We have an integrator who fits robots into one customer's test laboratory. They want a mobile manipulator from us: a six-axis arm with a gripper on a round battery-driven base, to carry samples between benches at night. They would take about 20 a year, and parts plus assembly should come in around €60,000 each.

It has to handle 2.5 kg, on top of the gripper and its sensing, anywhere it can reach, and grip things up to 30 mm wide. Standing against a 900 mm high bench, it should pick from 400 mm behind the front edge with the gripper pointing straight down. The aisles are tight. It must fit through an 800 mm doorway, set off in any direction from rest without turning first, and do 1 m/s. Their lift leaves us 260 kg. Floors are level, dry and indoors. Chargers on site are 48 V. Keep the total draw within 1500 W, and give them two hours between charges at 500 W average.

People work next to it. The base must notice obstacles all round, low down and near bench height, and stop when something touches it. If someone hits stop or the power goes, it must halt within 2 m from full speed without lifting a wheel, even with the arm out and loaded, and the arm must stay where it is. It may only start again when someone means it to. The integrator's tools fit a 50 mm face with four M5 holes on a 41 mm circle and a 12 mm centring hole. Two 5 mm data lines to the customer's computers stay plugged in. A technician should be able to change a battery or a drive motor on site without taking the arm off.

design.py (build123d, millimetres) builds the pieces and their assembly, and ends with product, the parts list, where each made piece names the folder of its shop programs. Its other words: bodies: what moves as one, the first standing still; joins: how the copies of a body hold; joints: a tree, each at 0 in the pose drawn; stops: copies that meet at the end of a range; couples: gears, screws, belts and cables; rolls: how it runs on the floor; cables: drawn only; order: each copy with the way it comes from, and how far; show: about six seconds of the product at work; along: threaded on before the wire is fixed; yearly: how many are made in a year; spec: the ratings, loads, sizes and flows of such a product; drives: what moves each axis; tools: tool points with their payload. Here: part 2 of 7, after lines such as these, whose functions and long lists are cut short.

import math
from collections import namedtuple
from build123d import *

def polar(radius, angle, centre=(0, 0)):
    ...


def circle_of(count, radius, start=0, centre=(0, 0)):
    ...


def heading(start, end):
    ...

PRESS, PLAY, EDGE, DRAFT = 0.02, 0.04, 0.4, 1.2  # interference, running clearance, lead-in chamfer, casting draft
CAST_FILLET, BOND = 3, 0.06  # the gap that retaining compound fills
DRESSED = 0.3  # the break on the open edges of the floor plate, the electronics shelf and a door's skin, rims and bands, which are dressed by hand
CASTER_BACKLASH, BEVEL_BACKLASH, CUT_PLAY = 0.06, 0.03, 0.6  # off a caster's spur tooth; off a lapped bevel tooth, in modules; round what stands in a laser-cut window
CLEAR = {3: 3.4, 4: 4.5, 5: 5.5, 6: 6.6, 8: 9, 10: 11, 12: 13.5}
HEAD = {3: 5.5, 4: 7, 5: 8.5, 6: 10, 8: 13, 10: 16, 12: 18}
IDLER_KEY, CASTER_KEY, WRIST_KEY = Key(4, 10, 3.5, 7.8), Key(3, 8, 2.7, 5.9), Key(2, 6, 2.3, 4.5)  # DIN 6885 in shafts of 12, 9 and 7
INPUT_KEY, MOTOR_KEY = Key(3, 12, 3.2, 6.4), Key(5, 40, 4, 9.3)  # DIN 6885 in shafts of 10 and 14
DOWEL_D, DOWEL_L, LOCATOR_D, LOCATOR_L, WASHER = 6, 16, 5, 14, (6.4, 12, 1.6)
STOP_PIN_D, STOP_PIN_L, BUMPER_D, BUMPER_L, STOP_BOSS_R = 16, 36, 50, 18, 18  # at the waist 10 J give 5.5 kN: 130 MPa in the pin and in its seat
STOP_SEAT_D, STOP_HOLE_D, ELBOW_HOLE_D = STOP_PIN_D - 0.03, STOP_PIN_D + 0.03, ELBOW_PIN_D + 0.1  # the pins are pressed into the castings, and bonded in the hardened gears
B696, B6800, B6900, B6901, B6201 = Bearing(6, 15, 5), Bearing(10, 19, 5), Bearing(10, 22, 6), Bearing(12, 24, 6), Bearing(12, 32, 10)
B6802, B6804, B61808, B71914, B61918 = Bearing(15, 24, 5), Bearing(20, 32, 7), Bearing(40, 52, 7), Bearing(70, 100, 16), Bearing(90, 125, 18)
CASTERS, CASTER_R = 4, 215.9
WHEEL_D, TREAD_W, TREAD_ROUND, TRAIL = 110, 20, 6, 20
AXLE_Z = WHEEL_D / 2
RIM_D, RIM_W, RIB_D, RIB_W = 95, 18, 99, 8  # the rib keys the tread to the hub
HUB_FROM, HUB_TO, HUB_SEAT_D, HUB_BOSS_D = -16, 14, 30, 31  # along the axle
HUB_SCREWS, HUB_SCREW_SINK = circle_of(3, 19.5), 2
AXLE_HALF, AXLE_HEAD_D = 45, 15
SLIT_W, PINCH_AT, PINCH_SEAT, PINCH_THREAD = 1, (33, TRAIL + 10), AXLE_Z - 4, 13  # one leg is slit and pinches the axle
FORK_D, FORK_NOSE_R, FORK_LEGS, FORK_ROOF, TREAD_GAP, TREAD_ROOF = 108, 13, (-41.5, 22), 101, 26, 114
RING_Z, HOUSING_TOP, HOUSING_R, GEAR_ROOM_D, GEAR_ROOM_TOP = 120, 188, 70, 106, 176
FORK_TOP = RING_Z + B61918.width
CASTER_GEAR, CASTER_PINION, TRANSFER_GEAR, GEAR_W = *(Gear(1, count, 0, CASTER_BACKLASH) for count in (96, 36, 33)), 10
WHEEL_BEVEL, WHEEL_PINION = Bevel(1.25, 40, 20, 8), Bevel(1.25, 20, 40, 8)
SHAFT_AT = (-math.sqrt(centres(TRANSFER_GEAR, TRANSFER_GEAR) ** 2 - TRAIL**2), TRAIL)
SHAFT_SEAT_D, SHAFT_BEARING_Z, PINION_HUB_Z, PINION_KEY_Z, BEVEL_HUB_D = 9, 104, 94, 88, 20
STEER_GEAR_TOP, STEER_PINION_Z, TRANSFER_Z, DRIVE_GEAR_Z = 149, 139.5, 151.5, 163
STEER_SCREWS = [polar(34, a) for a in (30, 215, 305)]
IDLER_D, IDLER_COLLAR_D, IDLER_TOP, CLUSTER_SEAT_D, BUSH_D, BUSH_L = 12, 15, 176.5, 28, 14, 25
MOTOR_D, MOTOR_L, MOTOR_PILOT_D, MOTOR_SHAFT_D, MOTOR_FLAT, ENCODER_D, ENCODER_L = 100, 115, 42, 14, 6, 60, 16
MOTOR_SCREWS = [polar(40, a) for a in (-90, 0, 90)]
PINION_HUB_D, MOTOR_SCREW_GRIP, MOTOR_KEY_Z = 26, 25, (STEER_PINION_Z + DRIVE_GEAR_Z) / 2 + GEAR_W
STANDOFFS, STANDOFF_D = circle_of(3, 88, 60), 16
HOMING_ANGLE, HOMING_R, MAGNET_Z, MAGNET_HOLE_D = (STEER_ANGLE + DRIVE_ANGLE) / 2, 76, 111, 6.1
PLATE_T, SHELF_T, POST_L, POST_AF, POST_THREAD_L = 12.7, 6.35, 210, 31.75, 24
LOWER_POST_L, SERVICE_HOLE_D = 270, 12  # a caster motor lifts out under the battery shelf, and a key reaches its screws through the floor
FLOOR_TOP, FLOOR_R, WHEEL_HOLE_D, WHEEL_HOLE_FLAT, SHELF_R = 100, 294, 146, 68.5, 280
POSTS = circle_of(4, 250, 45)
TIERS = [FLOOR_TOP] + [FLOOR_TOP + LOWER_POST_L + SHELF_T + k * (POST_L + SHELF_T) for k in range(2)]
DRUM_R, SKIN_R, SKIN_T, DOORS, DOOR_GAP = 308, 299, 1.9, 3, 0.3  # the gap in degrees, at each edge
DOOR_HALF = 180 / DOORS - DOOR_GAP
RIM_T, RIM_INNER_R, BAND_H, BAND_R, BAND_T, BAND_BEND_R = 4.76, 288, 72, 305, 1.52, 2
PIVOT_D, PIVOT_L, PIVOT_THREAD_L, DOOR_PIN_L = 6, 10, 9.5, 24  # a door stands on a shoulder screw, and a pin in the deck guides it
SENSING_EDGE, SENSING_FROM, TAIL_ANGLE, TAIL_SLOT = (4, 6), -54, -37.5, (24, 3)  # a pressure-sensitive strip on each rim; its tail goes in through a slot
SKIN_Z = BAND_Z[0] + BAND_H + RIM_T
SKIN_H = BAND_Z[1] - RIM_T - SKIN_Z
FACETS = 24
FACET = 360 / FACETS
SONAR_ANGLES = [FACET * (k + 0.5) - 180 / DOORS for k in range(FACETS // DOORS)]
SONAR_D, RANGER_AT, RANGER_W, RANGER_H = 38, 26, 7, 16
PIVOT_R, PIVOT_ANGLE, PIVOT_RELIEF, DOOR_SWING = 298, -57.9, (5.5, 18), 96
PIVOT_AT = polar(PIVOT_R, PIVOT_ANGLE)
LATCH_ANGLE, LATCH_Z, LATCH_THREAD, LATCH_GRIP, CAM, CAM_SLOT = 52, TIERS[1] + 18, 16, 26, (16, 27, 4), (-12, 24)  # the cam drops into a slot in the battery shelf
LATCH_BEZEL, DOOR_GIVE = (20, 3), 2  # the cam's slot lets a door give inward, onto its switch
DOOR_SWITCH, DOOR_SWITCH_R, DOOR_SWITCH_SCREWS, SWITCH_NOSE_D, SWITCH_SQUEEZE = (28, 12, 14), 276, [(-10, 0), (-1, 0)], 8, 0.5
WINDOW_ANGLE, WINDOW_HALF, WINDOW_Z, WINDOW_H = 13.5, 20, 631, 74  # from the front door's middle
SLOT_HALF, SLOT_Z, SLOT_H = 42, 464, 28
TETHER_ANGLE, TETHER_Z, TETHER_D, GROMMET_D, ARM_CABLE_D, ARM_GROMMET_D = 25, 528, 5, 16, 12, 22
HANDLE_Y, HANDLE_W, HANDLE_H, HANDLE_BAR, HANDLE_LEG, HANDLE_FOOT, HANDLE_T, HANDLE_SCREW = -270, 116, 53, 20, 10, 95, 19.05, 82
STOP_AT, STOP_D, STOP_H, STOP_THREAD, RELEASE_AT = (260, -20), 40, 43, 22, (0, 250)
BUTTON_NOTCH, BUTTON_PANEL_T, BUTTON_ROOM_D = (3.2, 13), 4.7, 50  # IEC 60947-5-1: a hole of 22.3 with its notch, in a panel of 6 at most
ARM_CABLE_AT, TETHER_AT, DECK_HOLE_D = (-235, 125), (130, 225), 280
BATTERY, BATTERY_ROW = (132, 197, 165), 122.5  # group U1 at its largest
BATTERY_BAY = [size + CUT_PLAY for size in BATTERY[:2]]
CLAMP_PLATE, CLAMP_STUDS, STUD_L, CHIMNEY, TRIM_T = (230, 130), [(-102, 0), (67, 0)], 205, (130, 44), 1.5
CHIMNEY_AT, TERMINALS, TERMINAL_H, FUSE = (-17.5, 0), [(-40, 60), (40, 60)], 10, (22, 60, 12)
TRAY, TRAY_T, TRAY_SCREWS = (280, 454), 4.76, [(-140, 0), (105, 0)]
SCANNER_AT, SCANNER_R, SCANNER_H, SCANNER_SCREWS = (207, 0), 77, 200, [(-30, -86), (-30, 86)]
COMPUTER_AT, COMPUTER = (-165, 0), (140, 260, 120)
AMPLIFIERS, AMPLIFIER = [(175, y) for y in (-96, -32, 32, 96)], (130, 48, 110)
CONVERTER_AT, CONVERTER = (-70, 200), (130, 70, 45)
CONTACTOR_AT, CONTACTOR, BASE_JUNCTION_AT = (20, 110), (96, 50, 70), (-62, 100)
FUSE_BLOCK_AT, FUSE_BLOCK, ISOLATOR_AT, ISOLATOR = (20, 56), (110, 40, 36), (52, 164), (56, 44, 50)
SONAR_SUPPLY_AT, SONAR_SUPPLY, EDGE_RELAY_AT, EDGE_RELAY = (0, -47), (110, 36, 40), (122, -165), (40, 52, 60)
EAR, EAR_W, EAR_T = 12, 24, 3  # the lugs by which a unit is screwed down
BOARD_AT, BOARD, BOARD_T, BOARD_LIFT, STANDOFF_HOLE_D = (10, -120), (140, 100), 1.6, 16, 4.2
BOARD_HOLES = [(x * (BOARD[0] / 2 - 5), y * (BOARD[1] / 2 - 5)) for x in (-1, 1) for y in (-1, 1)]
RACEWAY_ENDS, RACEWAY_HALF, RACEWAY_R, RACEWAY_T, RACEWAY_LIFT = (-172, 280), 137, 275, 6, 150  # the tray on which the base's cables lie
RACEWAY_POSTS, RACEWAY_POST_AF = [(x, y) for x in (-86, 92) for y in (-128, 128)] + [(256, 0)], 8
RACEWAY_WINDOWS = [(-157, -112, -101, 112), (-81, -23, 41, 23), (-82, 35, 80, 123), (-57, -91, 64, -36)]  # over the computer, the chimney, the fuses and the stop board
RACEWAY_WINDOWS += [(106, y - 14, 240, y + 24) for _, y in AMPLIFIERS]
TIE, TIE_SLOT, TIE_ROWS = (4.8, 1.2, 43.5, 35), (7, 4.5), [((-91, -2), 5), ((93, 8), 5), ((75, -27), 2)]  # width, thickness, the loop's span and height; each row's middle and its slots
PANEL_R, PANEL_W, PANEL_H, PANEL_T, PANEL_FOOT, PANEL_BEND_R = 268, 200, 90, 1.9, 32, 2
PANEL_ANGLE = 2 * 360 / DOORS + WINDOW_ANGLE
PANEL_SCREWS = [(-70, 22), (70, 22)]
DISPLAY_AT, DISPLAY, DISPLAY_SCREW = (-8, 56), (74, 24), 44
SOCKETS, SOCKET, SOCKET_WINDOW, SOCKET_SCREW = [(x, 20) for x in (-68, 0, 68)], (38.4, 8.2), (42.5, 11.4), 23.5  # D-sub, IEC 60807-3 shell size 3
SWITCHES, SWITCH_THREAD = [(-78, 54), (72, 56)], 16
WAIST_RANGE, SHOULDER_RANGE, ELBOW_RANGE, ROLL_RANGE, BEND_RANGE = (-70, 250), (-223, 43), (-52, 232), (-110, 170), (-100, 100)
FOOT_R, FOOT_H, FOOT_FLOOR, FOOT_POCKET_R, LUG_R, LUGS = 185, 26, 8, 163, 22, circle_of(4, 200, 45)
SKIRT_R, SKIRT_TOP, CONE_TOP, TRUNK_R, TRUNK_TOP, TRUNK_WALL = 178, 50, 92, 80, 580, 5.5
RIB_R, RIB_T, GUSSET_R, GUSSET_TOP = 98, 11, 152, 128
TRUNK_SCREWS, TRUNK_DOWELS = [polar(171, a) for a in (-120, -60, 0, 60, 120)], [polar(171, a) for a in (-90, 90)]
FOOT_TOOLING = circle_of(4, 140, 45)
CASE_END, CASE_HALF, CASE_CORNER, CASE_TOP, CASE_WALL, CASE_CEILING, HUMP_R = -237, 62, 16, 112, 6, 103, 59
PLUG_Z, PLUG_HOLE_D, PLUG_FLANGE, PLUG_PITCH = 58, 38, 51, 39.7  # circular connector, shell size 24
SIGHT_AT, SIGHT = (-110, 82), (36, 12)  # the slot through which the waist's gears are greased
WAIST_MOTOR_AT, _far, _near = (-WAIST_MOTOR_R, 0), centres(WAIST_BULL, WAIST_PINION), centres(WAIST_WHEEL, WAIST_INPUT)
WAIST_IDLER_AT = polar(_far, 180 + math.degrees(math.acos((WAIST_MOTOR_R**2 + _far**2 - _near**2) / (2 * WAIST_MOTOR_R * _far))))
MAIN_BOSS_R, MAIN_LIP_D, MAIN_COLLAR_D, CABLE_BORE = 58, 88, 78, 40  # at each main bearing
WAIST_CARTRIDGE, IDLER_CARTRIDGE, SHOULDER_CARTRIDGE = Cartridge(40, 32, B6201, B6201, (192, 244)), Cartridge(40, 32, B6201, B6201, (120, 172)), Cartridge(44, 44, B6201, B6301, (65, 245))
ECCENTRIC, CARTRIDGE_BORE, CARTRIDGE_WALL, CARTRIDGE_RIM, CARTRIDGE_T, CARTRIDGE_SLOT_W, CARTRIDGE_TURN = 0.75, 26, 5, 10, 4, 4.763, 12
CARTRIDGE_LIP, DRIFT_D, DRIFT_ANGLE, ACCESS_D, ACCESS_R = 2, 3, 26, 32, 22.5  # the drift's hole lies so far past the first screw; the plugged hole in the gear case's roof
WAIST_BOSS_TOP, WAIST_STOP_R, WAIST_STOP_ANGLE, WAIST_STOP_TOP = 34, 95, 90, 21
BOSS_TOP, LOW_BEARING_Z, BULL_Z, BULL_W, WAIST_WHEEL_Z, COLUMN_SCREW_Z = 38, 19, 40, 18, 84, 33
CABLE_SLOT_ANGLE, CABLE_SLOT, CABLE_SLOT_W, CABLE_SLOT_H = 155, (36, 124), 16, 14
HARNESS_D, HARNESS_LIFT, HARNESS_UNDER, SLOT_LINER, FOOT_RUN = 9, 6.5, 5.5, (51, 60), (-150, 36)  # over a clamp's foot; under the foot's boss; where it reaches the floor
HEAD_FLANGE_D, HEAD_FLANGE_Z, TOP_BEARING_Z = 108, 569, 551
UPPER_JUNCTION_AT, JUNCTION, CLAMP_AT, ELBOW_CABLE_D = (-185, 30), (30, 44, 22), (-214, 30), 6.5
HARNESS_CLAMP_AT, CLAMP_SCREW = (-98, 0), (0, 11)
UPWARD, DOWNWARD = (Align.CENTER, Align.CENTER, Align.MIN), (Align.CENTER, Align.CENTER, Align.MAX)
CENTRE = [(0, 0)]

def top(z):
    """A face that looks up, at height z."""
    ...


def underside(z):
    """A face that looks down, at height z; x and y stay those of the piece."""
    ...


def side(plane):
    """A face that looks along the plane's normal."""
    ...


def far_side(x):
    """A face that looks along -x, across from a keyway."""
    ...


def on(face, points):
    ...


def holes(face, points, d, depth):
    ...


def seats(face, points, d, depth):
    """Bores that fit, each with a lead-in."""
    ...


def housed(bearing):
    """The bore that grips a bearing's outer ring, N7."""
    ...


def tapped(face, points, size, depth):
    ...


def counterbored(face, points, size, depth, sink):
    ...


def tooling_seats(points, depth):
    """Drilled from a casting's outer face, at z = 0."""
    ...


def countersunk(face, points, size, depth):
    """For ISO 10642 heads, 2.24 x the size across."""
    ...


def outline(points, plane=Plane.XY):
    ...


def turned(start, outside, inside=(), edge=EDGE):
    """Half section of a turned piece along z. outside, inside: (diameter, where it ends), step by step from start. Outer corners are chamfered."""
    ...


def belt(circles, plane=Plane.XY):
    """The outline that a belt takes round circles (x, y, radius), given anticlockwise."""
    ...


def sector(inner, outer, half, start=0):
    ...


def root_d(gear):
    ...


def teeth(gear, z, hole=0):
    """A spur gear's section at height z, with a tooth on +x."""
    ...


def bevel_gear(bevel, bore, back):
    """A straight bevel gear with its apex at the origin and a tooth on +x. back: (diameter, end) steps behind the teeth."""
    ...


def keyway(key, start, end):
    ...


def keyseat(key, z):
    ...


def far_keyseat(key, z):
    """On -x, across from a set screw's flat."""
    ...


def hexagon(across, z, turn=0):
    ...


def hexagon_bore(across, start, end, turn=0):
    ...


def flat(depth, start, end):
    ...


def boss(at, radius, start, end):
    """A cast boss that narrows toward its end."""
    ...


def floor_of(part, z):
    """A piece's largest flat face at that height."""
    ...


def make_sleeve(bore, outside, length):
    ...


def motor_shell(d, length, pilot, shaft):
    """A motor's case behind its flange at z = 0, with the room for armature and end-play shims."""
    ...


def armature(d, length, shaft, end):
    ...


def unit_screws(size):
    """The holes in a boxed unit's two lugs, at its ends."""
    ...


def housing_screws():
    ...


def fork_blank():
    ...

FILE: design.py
def fork_legs():
    wide = FORK_D / 2 + 4
    return belt([(TRAIL, AXLE_Z, FORK_NOSE_R), (wide, FORK_ROOF - 6, 4), (wide, FORK_TOP, 4), (-wide, FORK_TOP, 4), (-wide, FORK_ROOF + 3, 4)], Plane.YZ)


def make_fork():
    with BuildPart() as part:
        revolve(fork_blank(), Axis.Z)
        extrude(fork_legs(), FORK_D, both=True, mode=Mode.INTERSECT)
        with Locations((sum(FORK_LEGS) / 2, 0, 0)):
            Box(FORK_LEGS[1] - FORK_LEGS[0], 2 * FORK_D, FORK_ROOF, align=UPWARD, mode=Mode.SUBTRACT)
        Box(TREAD_GAP, 2 * FORK_D, TREAD_ROOF, align=UPWARD, mode=Mode.SUBTRACT)
        seats(top(FORK_TOP), CENTRE, IDLER_D, 19)
        seats(top(FORK_TOP), [SHAFT_AT], housed(B6800), FORK_TOP - SHAFT_BEARING_Z)
        holes(top(FORK_TOP), [SHAFT_AT], 15, FORK_TOP - FORK_ROOF)
        tapped(top(FORK_TOP), STEER_SCREWS, 5, 13)
        holes(side(Plane.YZ.offset(FORK_D / 2)), [(TRAIL, AXLE_Z)], B6901.bore, FORK_D / 2)
        holes(side(Plane.YZ), [(TRAIL, AXLE_Z)], AXLE_HEAD_D, FORK_D / 2)
        holes(side(Plane.YZ.offset(FORK_D / 2)), [(0, MAGNET_Z)], MAGNET_HOLE_D, 3.5)
        with Locations((FORK_LEGS[1], TRAIL, AXLE_Z)):
            Box(FORK_D / 2, FORK_D / 2, SLIT_W, align=(Align.MIN, Align.MIN, Align.CENTER), mode=Mode.SUBTRACT)
        counterbored(underside(AXLE_Z - FORK_NOSE_R), [PINCH_AT], 4, FORK_NOSE_R, PINCH_SEAT - AXLE_Z + FORK_NOSE_R)
        tapped(underside(AXLE_Z + SLIT_W / 2), [PINCH_AT], 4, PINCH_THREAD)
    return part.part


def make_steering_gear():
    with BuildPart() as part:
        extrude(teeth(CASTER_GEAR, FORK_TOP, IDLER_COLLAR_D), STEER_GEAR_TOP - FORK_TOP, dir=(0, 0, 1))
        holes(top(STEER_GEAR_TOP), [SHAFT_AT], 14.5, STEER_GEAR_TOP - FORK_TOP)
        counterbored(top(STEER_GEAR_TOP), STEER_SCREWS, 5, STEER_GEAR_TOP - FORK_TOP, 5.5)
    return part.part


def make_idler_shaft():
    with BuildPart() as part:
        steps = [(IDLER_D + PRESS, FORK_TOP), (IDLER_COLLAR_D - PLAY, TRANSFER_Z - 0.2), (IDLER_D - PLAY, IDLER_TOP), (B6900.bore, IDLER_TOP + B6900.width)]
        revolve(turned(FORK_TOP - 16, steps), Axis.Z)
    return part.part


def make_reducing_gear():
    with BuildPart() as part:
        revolve(turned(TRANSFER_Z, [(root_d(TRANSFER_GEAR) - 0.5, DRIVE_GEAR_Z), (CLUSTER_SEAT_D + 2 * PRESS, DRIVE_GEAR_Z + GEAR_W)], [(BUSH_D, DRIVE_GEAR_Z + GEAR_W)]), Axis.Z)
        extrude(teeth(TRANSFER_GEAR, TRANSFER_Z, CLUSTER_SEAT_D), GEAR_W, dir=(0, 0, 1))
    return part.part


def plain_gear(gear, bore, width):
    with BuildPart() as part:
        extrude(teeth(gear, 0), width, dir=(0, 0, 1))
        holes(top(width), CENTRE, bore, width)
        chamfer(part.edges().filter_by(GeomType.CIRCLE).filter_by(lambda e: e.is_closed), EDGE)
    return part.part


def make_drive_gear():
    return plain_gear(CASTER_GEAR, CLUSTER_SEAT_D, GEAR_W)


def keyed_gear(gear, bore, width, key):
    with BuildPart() as part:
        add(plain_gear(gear, bore, width))
        keyway(key, 0, width)
    return part.part


def make_offset_gear():
    return keyed_gear(TRANSFER_GEAR, SHAFT_SEAT_D, GEAR_W, CASTER_KEY)


def make_motor_pinion():
    with BuildPart() as part:
        revolve(turned(0, [(PINION_HUB_D, 2 * GEAR_W)], [(MOTOR_SHAFT_D, 2 * GEAR_W)]), Axis.Z)
        extrude(teeth(CASTER_PINION, 0, PINION_HUB_D - 2), GEAR_W, dir=(0, 0, 1))
        keyway(MOTOR_KEY, 0, 2 * GEAR_W)
        holes(far_side(PINION_HUB_D / 2), [(0, 1.5 * GEAR_W)], 5, PINION_HUB_D / 2)
    return part.part


SHAFT_KEY_Z = (PINION_KEY_Z, TRANSFER_Z + GEAR_W / 2)


def make_drive_shaft():
    with BuildPart() as part:
        seat, journal = SHAFT_SEAT_D + PRESS, B6800.bore
        steps = [(seat, PINION_HUB_Z), (journal, SHAFT_BEARING_Z + B6800.width), (12.5, FORK_TOP - B6800.width), (journal, TRANSFER_Z), (seat, TRANSFER_Z + GEAR_W)]
        revolve(turned(PINION_HUB_Z - 20, steps), Axis.Z)
        for z in SHAFT_KEY_Z:
            keyseat(CASTER_KEY, z)
    return part.part


BEVEL_HUB_SIDE, BEVEL_SET_SCREW, WHEEL_BEVEL_BACK = side(Plane.YZ.offset(BEVEL_HUB_D / 2)), [(0, PINION_KEY_Z - AXLE_Z)], -SHAFT_AT[0] - RIM_W / 2


def make_wheel_pinion():
    with BuildPart() as part:
        add(bevel_gear(WHEEL_PINION, SHAFT_SEAT_D, [(BEVEL_HUB_D, PINION_HUB_Z - AXLE_Z)]))
        keyway(CASTER_KEY, 0, PINION_HUB_Z - AXLE_Z)
        holes(BEVEL_HUB_SIDE, BEVEL_SET_SCREW, 4, BEVEL_HUB_D / 2)
    return part.part


def make_wheel_bevel():
    with BuildPart() as part:
        add(bevel_gear(WHEEL_BEVEL, HUB_SEAT_D, [(46, WHEEL_BEVEL_BACK)]))
        holes(top(WHEEL_BEVEL_BACK), HUB_SCREWS, 3, 4.8)
    return part.part


def make_wheel_hub():
    with BuildPart() as part:
        outside = [(HUB_SEAT_D - PLAY / 2, -RIM_W / 2), (RIM_D, -RIB_W / 2), (RIB_D, RIB_W / 2), (RIM_D, RIM_W / 2), (HUB_BOSS_D, HUB_TO)]
        inside = [(housed(B6901), HUB_FROM + B6901.width), (19, HUB_TO - B6901.width), (housed(B6901), HUB_TO)]
        revolve(turned(HUB_FROM, outside, inside), Axis.Z)
        counterbored(top(RIM_W / 2), HUB_SCREWS, 3, RIM_W, HUB_SCREW_SINK)
    return part.part


def make_tread():
    with BuildPart() as part:
        with BuildSketch(Plane.XZ) as section:
            with Locations(((WHEEL_D + RIM_D) / 4, 0)):
                Rectangle((WHEEL_D - RIM_D) / 2, TREAD_W)
            fillet(section.vertices().group_by(Axis.X)[-1], TREAD_ROUND)
        revolve(axis=Axis.Z)
        add(make_wheel_hub(), mode=Mode.SUBTRACT)
    return part.part


def make_axle():
    """It slides through the inner rings, which stand still under the load; pushed home and pinched, it holds them and their sleeve between its head and the spacer."""
    with BuildPart() as part:
        revolve(turned(-AXLE_HALF, [(AXLE_HEAD_D - PLAY, HUB_FROM), (B6901.bore - PLAY / 2, HUB_TO), (B6901.bore - PLAY, AXLE_HALF)]), Axis.Z)
    return part.part


def spacer(bore, outside, length):
    with BuildPart() as part:
        revolve(turned(0, [(outside, length)], [(bore, length)], 0.3), Axis.Z)
    return part.part


def make_axle_spacer():
    return spacer(B6901.bore + 0.1, AXLE_HEAD_D + 0.5, FORK_LEGS[1] - HUB_TO)


def make_wheel_sleeve():
    """It lies between the inner rings, so that pushing the axle home puts no load on the balls."""
    return spacer(B6901.bore + 0.1, AXLE_HEAD_D + 0.5, HUB_TO - HUB_FROM - 2 * B6901.width)


def make_standoff():
    return spacer(CLEAR[8], STANDOFF_D, RING_Z - FLOOR_TOP)


def make_caster_motor():
    with BuildPart() as part:
        motor_shell(MOTOR_D, MOTOR_L, MOTOR_PILOT_D, MOTOR_SHAFT_D)
        with BuildSketch(Plane.XY.offset(MOTOR_L)):
            Circle(ENCODER_D / 2)
            with Locations((ENCODER_D / 2 - 4, 0)):
                Rectangle(20, 24)
        extrude(amount=ENCODER_L)
        tapped(underside(0), MOTOR_SCREWS, 5, 13)
    return part.part


def make_caster_rotor():
    with BuildPart() as part:
        armature(MOTOR_D, MOTOR_L, MOTOR_SHAFT_D - PLAY / 2, STEER_PINION_Z - HOUSING_TOP)
        flat(MOTOR_FLAT, STEER_PINION_Z - HOUSING_TOP, -4)
        far_keyseat(MOTOR_KEY, MOTOR_KEY_Z - HOUSING_TOP)
    return part.part


def make_homing_sensor():
    with BuildPart() as part:
        with Locations((-5, 0, 0)):
            Box(28, 12, 13, align=DOWNWARD)
        holes(top(0), CENTRE, CLEAR[3], 13)
    return part.part


# ======== Frame of the drum


def turned_by(angle, points, origin=(0, 0)):
    return [polar(math.hypot(*p), angle + heading((0, 0), p), origin) for p in points]


PIVOTS = circle_of(DOORS, PIVOT_R, PIVOT_ANGLE)
UNITS = [(COMPUTER_AT, COMPUTER), (CONVERTER_AT, CONVERTER), (CONTACTOR_AT, CONTACTOR), (FUSE_BLOCK_AT, FUSE_BLOCK), (ISOLATOR_AT, ISOLATOR), (SONAR_SUPPLY_AT, SONAR_SUPPLY), (EDGE_RELAY_AT, EDGE_RELAY), *((at, AMPLIFIER) for at in AMPLIFIERS)]
STANDOFF_HOLES = [p for k in range(CASTERS) for p in turned_by(360 * k / CASTERS, STANDOFFS, polar(CASTER_R, 360 * k / CASTERS))]
HANDLE_HOLES = [(s * HANDLE_SCREW, HANDLE_Y) for s in (-1, 1)]
UNIT_HOLES = [p for at, size in UNITS for p in turned_by(0, unit_screws(size), at)]
PANEL_HOLES = turned_by(PANEL_ANGLE + 90, PANEL_SCREWS, polar(PANEL_R, PANEL_ANGLE))
JUNCTION_SCREWS = [(0, s * (JUNCTION[1] / 2 - 6)) for s in (-1, 1)]
JUNCTION_HOLES = turned_by(0, JUNCTION_SCREWS, BASE_JUNCTION_AT)
SWITCH_ANGLES = [LATCH_ANGLE + 360 * k / DOORS for k in range(DOORS)]
SWITCH_HOLES = [p for a in SWITCH_ANGLES for p in turned_by(a, DOOR_SWITCH_SCREWS, polar(DOOR_SWITCH_R, a))]
SCANNER_HOLES, BOARD_POSTS = turned_by(0, SCANNER_SCREWS, SCANNER_AT), turned_by(0, BOARD_HOLES, BOARD_AT)


def wheel_opening():
    """Flat toward the rim, with a notch or a hole under each motor screw."""
    with BuildSketch() as sketch:
        Circle(WHEEL_HOLE_D / 2)
        with Locations((WHEEL_HOLE_FLAT, 0)):
            Rectangle(WHEEL_HOLE_D, WHEEL_HOLE_D, align=(Align.MIN, Align.CENTER), mode=Mode.SUBTRACT)
        for at in housing_screws():
            with Locations(Pos(*at) * Rot(0, 0, heading((0, 0), at))):
                Circle(SERVICE_HOLE_D / 2)
                if math.hypot(*at) < WHEEL_HOLE_D / 2 + SERVICE_HOLE_D:
                    Rectangle(SERVICE_HOLE_D, SERVICE_HOLE_D, align=(Align.MAX, Align.CENTER))
    return sketch.sketch


def sharp_corners(sketch):
    """Where an outline turns by more than from one facet of the drum to the next."""
    loops = [list(wire.order_edges()) for wire in sketch.wires()]
    points = [a @ 1 for loop in loops for a, b in zip(loop, loop[1:] + loop[:1]) if (a % 1).get_angle(b % 0) > FACET + 1]
    return [sketch.vertices().sort_by_distance(point)[0] for point in points]


def make_floor_plate():
    with BuildPart() as part:
        lug, opening = belt([(0, 0, PIVOT_RELIEF[0]), (-16, 4, 9)]), wheel_opening()
        with BuildSketch() as plan:
            RegularPolygon(FLOOR_R, FACETS, major_radius=False)
            with PolarLocations(PIVOT_R, DOORS, PIVOT_ANGLE):
                add(lug)
                add(sector(*PIVOT_RELIEF, 80, -70), mode=Mode.SUBTRACT)  # the end of a door's band swings in here
            with PolarLocations(CASTER_R, CASTERS):
                add(opening, mode=Mode.SUBTRACT)
            fillet(sharp_corners(plan), 1)
        extrude(amount=PLATE_T)
        chamfer(part.edges().filter_by(Plane.XY), DRESSED)
        holes(top(PLATE_T), STANDOFF_HOLES, CLEAR[8], PLATE_T)
        holes(top(PLATE_T), POSTS, CLEAR[10], PLATE_T)
        holes(top(PLATE_T), PIVOTS, 5, PLATE_T)
    return part.part


def post(length):
    with BuildPart() as part:
        with BuildSketch():
            RegularPolygon(POST_AF / 2, 6, major_radius=False)
        extrude(amount=length)
        tapped(top(length), CENTRE, 10, POST_THREAD_L)
        tapped(underside(0), CENTRE, 10, POST_THREAD_L)
    return part.part


def make_post():
    return post(POST_L)


def make_lower_post():
    return post(LOWER_POST_L)


def shelf():
    with BuildSketch() as sketch:
        Circle(SHELF_R)
        with Locations(*POSTS):
            Circle(CLEAR[10] / 2, mode=Mode.SUBTRACT)
        with Locations(CHIMNEY_AT):
            RectangleRounded(*CHIMNEY, 10, mode=Mode.SUBTRACT)
    return sketch.sketch


def make_battery_shelf():
    with BuildPart() as part:
        extrude(shelf(), SHELF_T)
        holes(top(SHELF_T), CLAMP_STUDS, 8, SHELF_T)
        holes(top(SHELF_T), SCANNER_HOLES, 6, SHELF_T)
        with PolarLocations(SKIN_R - LATCH_GRIP + 0.2, DOORS, LATCH_ANGLE), Locations((0, sum(CAM_SLOT) / 2)):
            Box(CAM[2] + DOOR_GIVE, CAM_SLOT[1] - CAM_SLOT[0], SHELF_T, align=(Align.MAX, Align.CENTER, Align.MIN), mode=Mode.SUBTRACT)
        holes(top(SHELF_T), TRAY_SCREWS, 5, SHELF_T)
        holes(top(SHELF_T), [(-215, -50), (-215, 50), (0, -250), (0, 250)], 36, SHELF_T)
    return part.part


def make_electronics_shelf():
    with BuildPart() as part:
        extrude(shelf(), SHELF_T)
        chamfer([floor_of(part, z).outer_wire().edge() for z in (0, SHELF_T)], DRESSED)
        holes(top(SHELF_T), UNIT_HOLES + PANEL_HOLES, 4, SHELF_T)
        holes(top(SHELF_T), BOARD_POSTS, STANDOFF_HOLE_D, SHELF_T)
        holes(top(SHELF_T), RACEWAY_POSTS, 5, SHELF_T)
        holes(top(SHELF_T), JUNCTION_HOLES + SWITCH_HOLES, 3, SHELF_T)
        holes(top(SHELF_T), [(80, -215), (80, 215)], 50, SHELF_T)
    return part.part


def make_cable_tray():
    with BuildPart() as part:
        with BuildSketch() as sketch:
            with Locations((sum(RACEWAY_ENDS) / 2, 0)):
                Rectangle(RACEWAY_ENDS[1] - RACEWAY_ENDS[0], 2 * RACEWAY_HALF)
            Circle(RACEWAY_R, mode=Mode.INTERSECT)
            fillet(sketch.vertices().filter_by(lambda v: abs(v.Y) > 1), 10)
            for left, near, right, far in RACEWAY_WINDOWS:
                with Locations((left, near)):
                    RectangleRounded(right - left, far - near, 6, align=(Align.MIN, Align.MIN), mode=Mode.SUBTRACT)
            for middle, count in TIE_ROWS:
                with Locations(middle), GridLocations(0, TIE[2] + TIE_SLOT[1], 1, count):
                    Rectangle(*TIE_SLOT, mode=Mode.SUBTRACT)
        extrude(amount=RACEWAY_T)
        holes(top(RACEWAY_T), RACEWAY_POSTS, CLEAR[5], RACEWAY_T)
    return part.part


def make_tray_post():
    with BuildPart() as part:
        extrude(hexagon(RACEWAY_POST_AF, 0), RACEWAY_LIFT, dir=(0, 0, 1))
        Cylinder(5 / 2, 6, align=DOWNWARD)
        tapped(top(RACEWAY_LIFT), CENTRE, 5, 12)
    return part.part


def make_cable_tie():
    """Drawn tight round a bundle and the tray under it."""
    width, thick, span, height = TIE
    with BuildPart() as part:
        with BuildSketch(Plane.YZ) as loop:
            with Locations((0, -thick)):
                Rectangle(span + 2 * thick, RACEWAY_T + height + 2 * thick, align=(Align.CENTER, Align.MIN))
            fillet(loop.vertices().group_by(Axis.Y)[-1], 6)
            offset(amount=-thick, mode=Mode.SUBTRACT)
        extrude(amount=width / 2, both=True)
    return part.part


def make_battery_tray():
    with BuildPart() as part:
        with BuildSketch():
            with Locations(CHIMNEY_AT):
                RectangleRounded(*TRAY, 10)
                RectangleRounded(CHIMNEY[0] + 6, CHIMNEY[1] + 26, 4, mode=Mode.SUBTRACT)
            with Locations(*[(CHIMNEY_AT[0], y * BATTERY_ROW) for y in (-1, 1)]):
                RectangleRounded(2 * BATTERY_BAY[0], BATTERY_BAY[1], 4, mode=Mode.SUBTRACT)
        extrude(amount=TRAY_T)
        holes(top(TRAY_T), CLAMP_STUDS, CLEAR[8], TRAY_T)
        holes(top(TRAY_T), TRAY_SCREWS, CLEAR[5], TRAY_T)
    return part.part


def make_battery_clamp():
    with BuildPart() as part:
        with BuildSketch():
            with Locations(CHIMNEY_AT):
                RectangleRounded(*CLAMP_PLATE, 12)
                RectangleRounded(*CHIMNEY, 10, mode=Mode.SUBTRACT)
        extrude(amount=SHELF_T)
        holes(top(SHELF_T), CLAMP_STUDS, CLEAR[8], SHELF_T)
    return part.part


def make_edge_trim():
    with BuildPart() as part:
        for start, height, grow, mode in ((-TRIM_T, TRIM_T, 1, Mode.ADD), (0, SHELF_T, 0, Mode.ADD), (SHELF_T, TRIM_T, 2, Mode.ADD), (-TRIM_T, SHELF_T + 2 * TRIM_T, -2, Mode.SUBTRACT)):
            with BuildSketch(Plane.XY.offset(start)):
                RectangleRounded(CHIMNEY[0] + 2 * grow, CHIMNEY[1] + 2 * grow, 10 + grow)
            extrude(amount=height, mode=mode)
    return part.part

def make_deck():
    with BuildPart() as part:
        Cylinder(DRUM_R, PLATE_T, align=DOWNWARD)
        chamfer(part.edges().filter_by(GeomType.CIRCLE), EDGE)
        holes(top(0), [STOP_AT, RELEASE_AT], STOP_THREAD + 0.3, PLATE_T)
        with Locations(STOP_AT, RELEASE_AT):
            Box(*BUTTON_NOTCH, PLATE_T, align=(Align.CENTER, Align.MIN, Align.MAX), mode=Mode.SUBTRACT)
        holes(underside(-PLATE_T), [STOP_AT, RELEASE_AT], BUTTON_ROOM_D, PLATE_T - BUTTON_PANEL_T)
        holes(top(0), CENTRE, DECK_HOLE_D, PLATE_T)
        holes(top(0), [ARM_CABLE_AT], ARM_GROMMET_D, PLATE_T)
        holes(top(0), [TETHER_AT], GROMMET_D, PLATE_T)
        holes(top(0), LUGS, 12, PLATE_T)
        holes(top(0), HANDLE_HOLES, 6, PLATE_T)
        countersunk(top(0), POSTS, 10, PLATE_T)
        holes(top(0), PIVOTS, PIVOT_D, PLATE_T)
    return part.part


def make_handle():
    with BuildPart() as part:
        with BuildSketch(Plane.XZ) as sketch:
            Trapezoid(HANDLE_W + 16, HANDLE_H, 81, align=(Align.CENTER, Align.MIN))
            Rectangle(2 * HANDLE_FOOT, 6, align=(Align.CENTER, Align.MIN))
            Trapezoid(HANDLE_W + 16 - 2 * HANDLE_LEG, HANDLE_H - HANDLE_BAR, 81, align=(Align.CENTER, Align.MIN), mode=Mode.SUBTRACT)
            fillet(sketch.vertices().filter_by(lambda v: v.Y > 1), 5)
        extrude(amount=HANDLE_T / 2, both=True)
        holes(top(6), [(x, 0) for x, _ in HANDLE_HOLES], CLEAR[6], 6)
    return part.part


# ======== Doors: a rolled skin, two folded sonar bands and four rims, welded


def door_opening(middle, half, z, height):
    with Locations((0, 0, z - SKIN_Z - height / 2)):
        add(extrude(sector(SKIN_R - 10, SKIN_R + 10, half, middle), height, dir=(0, 0, 1), mode=Mode.PRIVATE), mode=Mode.SUBTRACT)
    chamfer(edges(Select.LAST).filter_by(lambda e: e.length > 2 * SKIN_T), DRESSED)


def make_rear_door():
    with BuildPart() as part:
        with BuildSketch() as skin:
            add(sector(SKIN_R - SKIN_T, SKIN_R, DOOR_HALF))
            chamfer(skin.vertices(), DRESSED)
        extrude(amount=SKIN_H, dir=(0, 0, 1))
        holes(side(facet_plane(LATCH_ANGLE, SKIN_R + 1)), [(0, LATCH_Z - SKIN_Z)], LATCH_THREAD + 0.3, 5)
    return part.part


def make_front_door():
    with BuildPart() as part:
        add(make_rear_door())
        door_opening(WINDOW_ANGLE, WINDOW_HALF, WINDOW_Z, WINDOW_H)
    return part.part


def make_scanner_door():
    with BuildPart() as part:
        add(make_rear_door())
        door_opening(0, SLOT_HALF, SLOT_Z, SLOT_H)
        holes(side(facet_plane(TETHER_ANGLE, SKIN_R + 1)), [(0, TETHER_Z - SKIN_Z)], GROMMET_D, 5)
    return part.part


def make_door_rim():
    """Its corners are rounded about the pivot, to swing past the next door and a caster's housing."""
    with BuildPart() as part:
        with BuildSketch():
            add(sector(RIM_INNER_R, DRUM_R, DOOR_HALF))
            with Locations(PIVOT_AT):
                for reach, way in ((DRUM_R - PIVOT_R, -45), (PIVOT_R - RIM_INNER_R, -135)):
                    add(sector(reach + 0.1, 2 * reach, 45, PIVOT_ANGLE + way), mode=Mode.SUBTRACT)
            with Locations(polar(DRUM_R, TAIL_ANGLE)):
                SlotOverall(*TAIL_SLOT, rotation=TAIL_ANGLE, mode=Mode.SUBTRACT)
        extrude(amount=RIM_T)
        corners = part.edges().filter_by(GeomType.CIRCLE).filter_by(lambda arc: math.dist((arc.arc_center.X, arc.arc_center.Y), PIVOT_AT) < 1)
        chamfer(part.edges().filter_by(Plane.XY) - corners, DRESSED)
        holes(top(RIM_T), [PIVOT_AT], PIVOT_D + 0.2, RIM_T)
    return part.part


def make_sensing_edge():
    with BuildPart() as part:
        with BuildSketch(Plane.XZ.rotated((0, 0, SENSING_FROM))) as section:
            with Locations((DRUM_R, RIM_T / 2)):
                Rectangle(*SENSING_EDGE, align=(Align.MIN, Align.CENTER))
            fillet(section.vertices().group_by(Axis.X)[-1], 2.5)
        revolve(axis=Axis.Z, revolution_arc=DOOR_HALF - SENSING_FROM)
    return part.part


def make_door_switch():
    with BuildPart() as part:
        Box(*DOOR_SWITCH, align=UPWARD)
        holes(top(DOOR_SWITCH[2]), DOOR_SWITCH_SCREWS, CLEAR[3], DOOR_SWITCH[2])
    return part.part


def make_switch_nose():
    """It holds the door out against its latch, and closes the switch when the door is pushed."""
    return make_sleeve(0, SWITCH_NOSE_D, SKIN_R - SKIN_T + SWITCH_SQUEEZE - DOOR_SWITCH_R - DOOR_SWITCH[0] / 2)


def make_pivot_screw():
    with BuildPart() as part:
        revolve(turned(-PIVOT_L - PIVOT_THREAD_L, [(5, -PIVOT_L), (PIVOT_D, 0), (HEAD[6], 4.5)], edge=0.2), Axis.Z)
        hexagon_bore(3, 2, 4.5)
    return part.part


def make_door_latch():
    with BuildPart() as part:
        outside = [(LATCH_THREAD - 2, -6), (LATCH_BEZEL[0], -SKIN_T - 0.2), (LATCH_THREAD, LATCH_BEZEL[1])]
        revolve(turned(0.1 - LATCH_GRIP, outside, [(10, -2), (12, LATCH_BEZEL[1])], 0.3), Axis.Z)
    return part.part


def make_latch_cam():
    with BuildPart() as part:
        revolve(turned(-LATCH_GRIP, [(9.9, -1.95), (11.9, LATCH_BEZEL[1])], edge=0.2), Axis.Z)
        with BuildSketch(Plane.XY.offset(-LATCH_GRIP)):
            with Locations((0, (CAM[0] / 2 - CAM[1]) / 2)):
                SlotOverall(CAM[1] + CAM[0] / 2, CAM[0], rotation=90)
        extrude(amount=-CAM[2])
        with Locations((0, 0, LATCH_BEZEL[1])):
            Box(1.6, 12, 2, align=DOWNWARD, mode=Mode.SUBTRACT)
    return part.part


BAND_FLAT = 2 * BAND_R * math.tan(math.radians(FACET / 2))
BAND_END_CUT = 1.6


def facet_plane(angle, radius):
    return Plane(origin=polar(radius, angle), x_dir=polar(1, angle + 90), z_dir=polar(1, angle))


def make_sonar_band():
    def edge(radius):
        half = radius * math.tan(math.radians(FACET / 2))
        ends = [polar(BAND_FLAT / 2 - BAND_END_CUT, s * (SONAR_ANGLES[-1] + 90), polar(radius, s * SONAR_ANGLES[-1])) for s in (-1, 1)]
        return [ends[0], *(polar(math.hypot(radius, half), a + FACET / 2) for a in SONAR_ANGLES[:-1]), ends[1]]

    with BuildPart() as part:
        with BuildSketch() as plan:
            with BuildLine():
                FilletPolyline(*edge(BAND_R), radius=BAND_BEND_R + BAND_T)
                FilletPolyline(*edge(BAND_R - BAND_T), radius=BAND_BEND_R)
                for k in (0, -1):
                    Line(edge(BAND_R)[k], edge(BAND_R - BAND_T)[k])
            make_face()
            chamfer(plan.vertices().sort_by(Axis.X)[:4], DRESSED)
        extrude(amount=BAND_H, dir=(0, 0, 1))
        with BuildSketch(*[facet_plane(a, BAND_R) for a in SONAR_ANGLES]):
            with Locations((0, BAND_H / 2)):
                Circle((SONAR_D + CUT_PLAY) / 2)
            with Locations((RANGER_AT, BAND_H / 2)):
                Rectangle(RANGER_W + CUT_PLAY, RANGER_H + CUT_PLAY)
        extrude(amount=-BAND_T, mode=Mode.SUBTRACT)
        facets = part.faces().filter_by(lambda face: face.inner_wires() and math.hypot(face.center().X, face.center().Y) > BAND_R - BAND_T / 2)
        chamfer([edge for face in facets for wire in face.inner_wires() for edge in wire.edges()], DRESSED)
    return part.part


def make_sonar():
    with BuildPart() as part:
        with Locations((5, 0, 0)):
            Box(54, SONAR_D + 1.5, 7, align=DOWNWARD)
        chamfer(part.edges().filter_by(Axis.Z).group_by(Axis.X)[0], 8)
        Cylinder(SONAR_D / 2, BAND_T + 2, align=UPWARD)
        holes(top(BAND_T + 2), CENTRE, SONAR_D - 5, 1)
        with Locations((RANGER_AT, 0, 0)):
            Box(RANGER_W, RANGER_H, BAND_T, align=UPWARD)
    return part.part


def make_grommet(hole, wall, cable):
    with BuildPart() as part:
        revolve(turned(-wall - 2, [(hole + 2, -wall), (hole, 0), (hole + 5, 2)], [(cable, 2)]), Axis.Z)
    return part.part


# ======== Controls and supply


def pairs(points, half):
    return [(x + s * half, y) for x, y in points for s in (-1, 1)]


def make_connector_panel():
    """It faces -y; its foot lies on the shelf."""
    with BuildPart() as part:
        with BuildSketch(Plane.YZ) as section:
            Polygon((0, 0), (PANEL_FOOT, 0), (PANEL_FOOT, PANEL_T), (PANEL_T, PANEL_T), (PANEL_T, PANEL_H), (0, PANEL_H), align=None)
            fillet(section.vertices().sort_by_distance((PANEL_T, PANEL_T))[0], PANEL_BEND_R)
            fillet(section.vertices().sort_by_distance((0, 0))[0], PANEL_BEND_R + PANEL_T)
        extrude(amount=PANEL_W / 2, both=True)
        with BuildSketch(Plane.XZ):
            with Locations(DISPLAY_AT):
                Rectangle(DISPLAY[0] + CUT_PLAY, DISPLAY[1] + CUT_PLAY)
            with Locations(*SOCKETS):
                Rectangle(*SOCKET_WINDOW)
                SlotCenterToCenter(2 * SOCKET_SCREW, CLEAR[3])
        extrude(amount=-PANEL_T, mode=Mode.SUBTRACT)
        holes(side(Plane.XZ), pairs([DISPLAY_AT], DISPLAY_SCREW), CLEAR[3], PANEL_T)
        holes(side(Plane.XZ), SWITCHES, SWITCH_THREAD + 0.3, PANEL_T)
        holes(top(PANEL_T), PANEL_SCREWS, CLEAR[4], PANEL_T)
    return part.part


PANEL_PART_SCREWS = pairs([DISPLAY_AT], DISPLAY_SCREW) + pairs(SOCKETS, SOCKET_SCREW)


def make_panel_part(face, screw, proud):
    with BuildPart() as part:
        Box(2 * screw + 6, face[1] + 4.4, 10, align=DOWNWARD)
        Box(*face, PANEL_T + proud, align=UPWARD)
        with Locations((0, 0, PANEL_T + proud)):
            Box(face[0] - 4, face[1] - 4, 1.5, align=DOWNWARD, mode=Mode.SUBTRACT)
        holes(top(0), pairs(CENTRE, screw), 3, 10)
    return part.part


def make_panel_switch():
    with BuildPart() as part:
        revolve(turned(-26, [(SWITCH_THREAD - 2, -10), (SWITCH_THREAD, 0), (24, 3), (17, 7)]), Axis.Z)
    return part.part


def operator(head):
    """A 22 mm push button's body, with the lug that keeps it from turning."""
    revolve(turned(-44, [(STOP_THREAD - 2, -13), (STOP_THREAD, 0), *head]), Axis.Z)
    Box(BUTTON_NOTCH[0] - 0.3, BUTTON_NOTCH[1] - 0.3, 2, align=(Align.CENTER, Align.MIN, Align.MAX))


def make_stop_button():
    with BuildPart() as part:
        operator([(STOP_D - 6, 12), (STOP_D - 14, STOP_H - 19), (STOP_D, STOP_H)])
        fillet(part.edges().group_by(Axis.Z)[-1], 0.3)
    return part.part


def make_release_button():
    """Its cap lies sunk in a guard."""
    with BuildPart() as part:
        operator([(30, 14)])
        holes(top(14), CENTRE, 24, 6)
    return part.part


def make_battery():
    with BuildPart() as part:
        Box(*BATTERY, align=UPWARD)
        fillet(part.edges().filter_by(Axis.Z), 5)
        with Locations(*on(top(BATTERY[2]), TERMINALS)):
            Cylinder(8, TERMINAL_H, align=UPWARD)
        holes(top(BATTERY[2] + TERMINAL_H), TERMINALS, 6, TERMINAL_H)
    return part.part


def make_main_fuse():
    """It is screwed on a battery's terminal; its cable leaves toward -y."""
    with BuildPart() as part:
        with Locations((0, FUSE[0] / 2, 0)):
            Box(*FUSE, align=(Align.CENTER, Align.MAX, Align.MIN))
        fillet(part.edges().filter_by(Axis.Z), 3)
        holes(top(FUSE[2]), CENTRE, CLEAR[6], FUSE[2])
    return part.part


def make_scanner():
    with BuildPart() as part:
        with BuildSketch():
            Circle(SCANNER_R)
            Rectangle(SCANNER_R, 2 * SCANNER_R, align=(Align.MAX, Align.CENTER))
        extrude(amount=SCANNER_H)
        with BuildSketch(Plane.XY.offset(SLOT_Z - TIERS[1] - SLOT_H)):
            Rectangle(SCANNER_R, 2 * SCANNER_R, align=(Align.MIN, Align.CENTER))
            Circle(SCANNER_R - 4, mode=Mode.SUBTRACT)
        extrude(amount=2 * SLOT_H, mode=Mode.SUBTRACT)
        with Locations((SCANNER_SCREWS[0][0], 0)):
            Box(EAR_W, 2 * SCANNER_SCREWS[1][1] + 1.5 * EAR, 2 * EAR_T, align=UPWARD)
        holes(top(2 * EAR_T), SCANNER_SCREWS, CLEAR[6], 2 * EAR_T)
    return part.part


def make_stop_board():
    with BuildPart() as part:
        Box(*BOARD, BOARD_T, align=UPWARD)
        holes(top(BOARD_T), BOARD_HOLES, 3.2, BOARD_T)
    return part.part


# ======== Waist


def cartridge_place(idler, way):
    """Where an idler's cartridge stands. Turning it moves the idler that way, along the cartridge's x."""
    return Pos(*polar(ECCENTRIC, way - 90, idler)) * Rot(0, 0, way)


WAIST_WAY = heading(WAIST_IDLER_AT, WAIST_MOTOR_AT) - 90
WAIST_CARTRIDGE_AT, ACCESS_ANGLE = cartridge_place(WAIST_IDLER_AT, WAIST_WAY), WAIST_WAY + sum(WAIST_CARTRIDGE.screws) / 2
ACCESS_AT = polar(ACCESS_R, ACCESS_ANGLE, polar(ECCENTRIC, WAIST_WAY - 90, WAIST_IDLER_AT))
WAIST_STOP_AT = polar(WAIST_STOP_R, WAIST_STOP_ANGLE + sum(WAIST_RANGE) / 2 + 180)  # one bumper ends the turn both ways
SLOT_MOUTH = polar(CABLE_SLOT[1], CABLE_SLOT_ANGLE)
FOOT_CLAMP_AT, FOOT_CLAMP_TURN = [(a + b) / 2 for a, b in zip(FOOT_RUN, SLOT_MOUTH)], heading(SLOT_MOUTH, FOOT_RUN)
FOOT_CLAMP_HOLE = turned_by(FOOT_CLAMP_TURN, [CLAMP_SCREW], FOOT_CLAMP_AT)


def cartridge_axis(place):
    return [tuple(place.position)[:2]]


def screw_circle(cartridge):
    return (cartridge.d + CARTRIDGE_RIM) / 2


def cartridge_screws(cartridge, place=Location()):
    return [tuple((place * Pos(*polar(screw_circle(cartridge), a))).position)[:2] for a in cartridge.screws]


def cartridge_boss(cartridge, place, start, end):
    boss(*cartridge_axis(place), cartridge.d / 2 + CARTRIDGE_WALL, start, end)
    for at in cartridge_screws(cartridge, place):
        boss(at, CARTRIDGE_WALL + 1, start, end)


def cartridge_seat(cartridge, place, z):
    seats(top(z), cartridge_axis(place), cartridge.d, z)
    tapped(top(z), cartridge_screws(cartridge, place), 4, 9)


def cartridge_blank(cartridge):
    return turned(-cartridge.length, [(cartridge.d - PLAY / 2, 0), (cartridge.d + 2 * CARTRIDGE_RIM, CARTRIDGE_T)], [(CARTRIDGE_BORE, CARTRIDGE_T)])


def cartridge_flange(cartridge):
    """A narrow lip all round, with an ear for the slots and the drift's hole; screws that stand opposite have a round flange."""
    first, last = cartridge.screws
    with BuildSketch() as sketch:
        if last - first == 180:
            Circle(cartridge.d / 2 + CARTRIDGE_RIM)
        else:
            ends = [(*polar(screw_circle(cartridge), a), CARTRIDGE_RIM / 2 - 0.5) for a in (first - CARTRIDGE_TURN, last + CARTRIDGE_TURN)]
            add(belt([(0, 0, cartridge.d / 2 + CARTRIDGE_LIP), *ends]))
            add(sector(cartridge.d / 2, cartridge.d / 2 + CARTRIDGE_RIM - 0.5, (last - first) / 2 + CARTRIDGE_TURN, (first + last) / 2))
    return sketch.sketch


def make_cartridge(cartridge):
    with BuildPart() as part:
        revolve(cartridge_blank(cartridge), Axis.Z)
        with BuildSketch():
            Circle(cartridge.d + CARTRIDGE_RIM)
            add(cartridge_flange(cartridge), mode=Mode.SUBTRACT)
            for a in cartridge.screws:
                SlotArc(Edge.make_circle(screw_circle(cartridge), start_angle=a - CARTRIDGE_TURN, end_angle=a + CARTRIDGE_TURN), CARTRIDGE_SLOT_W)
        extrude(amount=CARTRIDGE_T, dir=(0, 0, 1), mode=Mode.SUBTRACT)
        seats(top(CARTRIDGE_T), [(0, ECCENTRIC)], housed(cartridge.inner), CARTRIDGE_T + cartridge.inner.width)
        seats(underside(-cartridge.length), [(0, ECCENTRIC)], housed(cartridge.outer), cartridge.outer.width)
        holes(top(CARTRIDGE_T), [polar(screw_circle(cartridge), cartridge.screws[0] + DRIFT_ANGLE)], DRIFT_D, CARTRIDGE_T)
    return part.part


def make_waist_cartridge():
    return make_cartridge(WAIST_CARTRIDGE)


def make_idler_cartridge():
    return make_cartridge(IDLER_CARTRIDGE)


def make_shoulder_cartridge():
    return make_cartridge(SHOULDER_CARTRIDGE)


def case_plan(inset, z):
    """The gear case seen from above: motor, idler hump, and its root in the trunk."""
    x, y = CASE_END + CASE_CORNER, CASE_HALF - CASE_CORNER
    circles = [(x, -y, CASE_CORNER), (*WAIST_IDLER_AT, HUMP_R), (-42, y, CASE_CORNER), (x, y, CASE_CORNER)]
    return belt([(x, y, r - inset) for x, y, r in circles], Plane.XY.offset(z))


def foot_casting(stock=0):
    with BuildPart() as part:
        with BuildSketch() as plan:
            Circle(FOOT_R)
            add(case_plan(-2, 0))
            with Locations(*LUGS):
                Circle(LUG_R + 1)
            fillet(plan.vertices().filter_by(lambda v: abs(math.hypot(v.X, v.Y) - FOOT_R) < 0.01 and abs(v.Y) > 1), 6)
        extrude(plan.sketch, FOOT_H + stock, dir=(0, 0, 1), taper=DRAFT)
        if stock:
            extrude(plan.sketch, stock, dir=(0, 0, -1), taper=DRAFT)
        with BuildSketch(Plane.XY.offset(FOOT_H + stock)):
            Circle(FOOT_POCKET_R)
        extrude(amount=FOOT_FLOOR - FOOT_H - stock, taper=2, mode=Mode.SUBTRACT)
        extrude(case_plan(CASE_WALL + 1, FOOT_H + stock), FOOT_FLOOR - FOOT_H - stock, taper=2, mode=Mode.SUBTRACT)
        boss((0, 0), MAIN_BOSS_R, FOOT_FLOOR, BOSS_TOP + stock)
        cartridge_boss(WAIST_CARTRIDGE, WAIST_CARTRIDGE_AT, FOOT_FLOOR, WAIST_BOSS_TOP + stock)
        boss(WAIST_STOP_AT, STOP_BOSS_R, FOOT_FLOOR, WAIST_STOP_TOP + stock)
        fillet(floor_of(part, FOOT_FLOOR).edges(), CAST_FILLET)
        if stock:
            cored = MAIN_LIP_D / 2 - stock
            revolve(outline([(0, -stock), (cored - 1, -stock), (cored - 1.5, 0), (cored, BOSS_TOP + stock), (0, BOSS_TOP + stock)], Plane.XZ), Axis.Z, mode=Mode.SUBTRACT)
    return part.part


def cable_slot():
    """Under the foot, from the gear case to the waist axis."""
    with BuildSketch() as sketch:
        with Locations(polar(sum(CABLE_SLOT) / 2, CABLE_SLOT_ANGLE)):
            SlotOverall(CABLE_SLOT[1] - CABLE_SLOT[0], CABLE_SLOT_W, rotation=CABLE_SLOT_ANGLE)
    return sketch.sketch


def make_foot():
    with BuildPart() as part:
        add(foot_casting())
        seats(underside(0), CENTRE, housed(B71914), LOW_BEARING_Z + B71914.width)
        holes(top(BOSS_TOP), CENTRE, MAIN_LIP_D, BOSS_TOP)
        cartridge_seat(WAIST_CARTRIDGE, WAIST_CARTRIDGE_AT, WAIST_BOSS_TOP)
        seats(top(WAIST_STOP_TOP), [WAIST_STOP_AT], STOP_SEAT_D, STOP_PIN_L - BUMPER_L)
        holes(top(FOOT_FLOOR), FOOT_CLAMP_HOLE, 3, FOOT_FLOOR)
        extrude(cable_slot(), CABLE_SLOT_H, dir=(0, 0, 1), mode=Mode.SUBTRACT)
        holes(top(FOOT_H), LUGS, CLEAR[12], FOOT_H)
        seats(top(FOOT_H), TRUNK_DOWELS, DOWEL_D, 11)
        counterbored(underside(0), TRUNK_SCREWS, 6, FOOT_H, 8)
        tooling_seats(FOOT_TOOLING, FOOT_FLOOR)
    return part.part


def make_slot_liner():
    """It grips the harness where that passes under the foot's boss."""
    with BuildPart() as part:
        with Locations((sum(SLOT_LINER) / 2, 0, 0)):
            Box(SLOT_LINER[1] - SLOT_LINER[0], CABLE_SLOT_W, CABLE_SLOT_H, align=UPWARD)
        holes(side(Plane.YZ.offset(SLOT_LINER[1])), [(0, HARNESS_UNDER)], HARNESS_D, SLOT_LINER[1])
    return part.part


def rib():
    """One of the trunk's four ribs, on +x, running out in a gusset on the cone."""
    side_view = [(TRUNK_R - 6, SKIRT_TOP + 6), (GUSSET_R, SKIRT_TOP + 6), (GUSSET_R, SKIRT_TOP + 9), (RIB_R, GUSSET_TOP), (RIB_R, TRUNK_TOP - 12), (TRUNK_R - 6, TRUNK_TOP - 3)]
    with BuildPart() as part:
        extrude(outline(side_view, Plane.XZ), RIB_T / 2, both=True, taper=4)
        plan = [(TRUNK_R - 6, -RIB_T / 2), (GUSSET_R, 2 - RIB_T / 2), (GUSSET_R, RIB_T / 2 - 2), (TRUNK_R - 6, RIB_T / 2)]
        extrude(outline(plan), TRUNK_TOP, dir=(0, 0, 1), mode=Mode.INTERSECT)
    return part.part


def ridge(z):
    """What lies over a face at height z that falls away, by the draft, from the parting at y = 0."""
    fall = 250 * math.tan(math.radians(DRAFT))
    return extrude(outline([(-250, z - fall), (0, z), (250, z - fall), (250, z + 60), (-250, z + 60)], Plane.YZ), 300, both=True, mode=Mode.PRIVATE)


def trunk_outside(stock=0):
    with BuildPart() as case:
        extrude(case_plan(0, FOOT_H - stock), CASE_TOP + 1 - FOOT_H + stock, dir=(0, 0, 1))
        add(ridge(CASE_TOP), mode=Mode.SUBTRACT)
    with BuildPart() as part:
        with BuildSketch(Plane.XZ) as section:
            Polygon((0, FOOT_H - stock), (SKIRT_R, FOOT_H - stock), (SKIRT_R, SKIRT_TOP), (TRUNK_R, CONE_TOP), (TRUNK_R, TRUNK_TOP + stock), (0, TRUNK_TOP + stock), align=None)
            fillet(section.vertices().filter_by(lambda v: SKIRT_TOP - 1 < v.Y < CONE_TOP + 1), 6)
        revolve(axis=Axis.Z)
        add(case.part)
        with PolarLocations(0, 4):
            add(rib())
        fillet(part.edges().filter_by(lambda e: e.bounding_box().size.Z > TRUNK_TOP / 2 and abs(math.hypot(e.center().X, e.center().Y) - TRUNK_R) < 0.05), CAST_FILLET)
    return part.part


def trunk_room(stock=0):
    inner, lip = TRUNK_R - TRUNK_WALL, MAIN_LIP_D / 2 - stock
    with BuildPart() as case:
        extrude(case_plan(CASE_WALL, 0), CASE_CEILING, dir=(0, 0, 1))
        add(ridge(CASE_CEILING - 1), mode=Mode.SUBTRACT)
    with BuildPart() as part:
        with BuildSketch(Plane.XZ) as section:
            Polygon((0, 0), (FOOT_POCKET_R, 0), (FOOT_POCKET_R, SKIRT_TOP - 2), (inner, CONE_TOP - 5), (inner, TOP_BEARING_Z - 36), (lip, TOP_BEARING_Z - 7 + stock), (lip, TRUNK_TOP + 30), (0, TRUNK_TOP + 30), align=None)
            fillet(section.vertices().filter_by(lambda v: 1 < v.Y < TOP_BEARING_Z - 20), 6)
        revolve(axis=Axis.Z)
        add(case.part)
    return part.part


CASE_FACE = side(Plane(origin=(CASE_END, 0, PLUG_Z), x_dir=(0, -1, 0), z_dir=(-1, 0, 0)))


def sight_plan():
    with BuildSketch(Plane.XZ.offset(30 - WAIST_IDLER_AT[1])) as sketch:
        with Locations(SIGHT_AT):
            SlotOverall(*SIGHT)
    return sketch.sketch


def make_sight_plug():
    with BuildPart() as part:
        extrude(sight_plan(), HUMP_R - 20)
        with Locations(WAIST_IDLER_AT):
            add(make_sleeve(2 * (HUMP_R - CASE_WALL), 2 * HUMP_R + 1, CASE_TOP), mode=Mode.INTERSECT)
    return part.part


def make_access_plug():
    with BuildPart() as part:
        revolve(turned(CASE_CEILING - 1, [(ACCESS_D, CASE_TOP - 1)], [(ACCESS_D - 6, CASE_TOP - 4), (0, CASE_TOP - 1)]), Axis.Z)
    return part.part
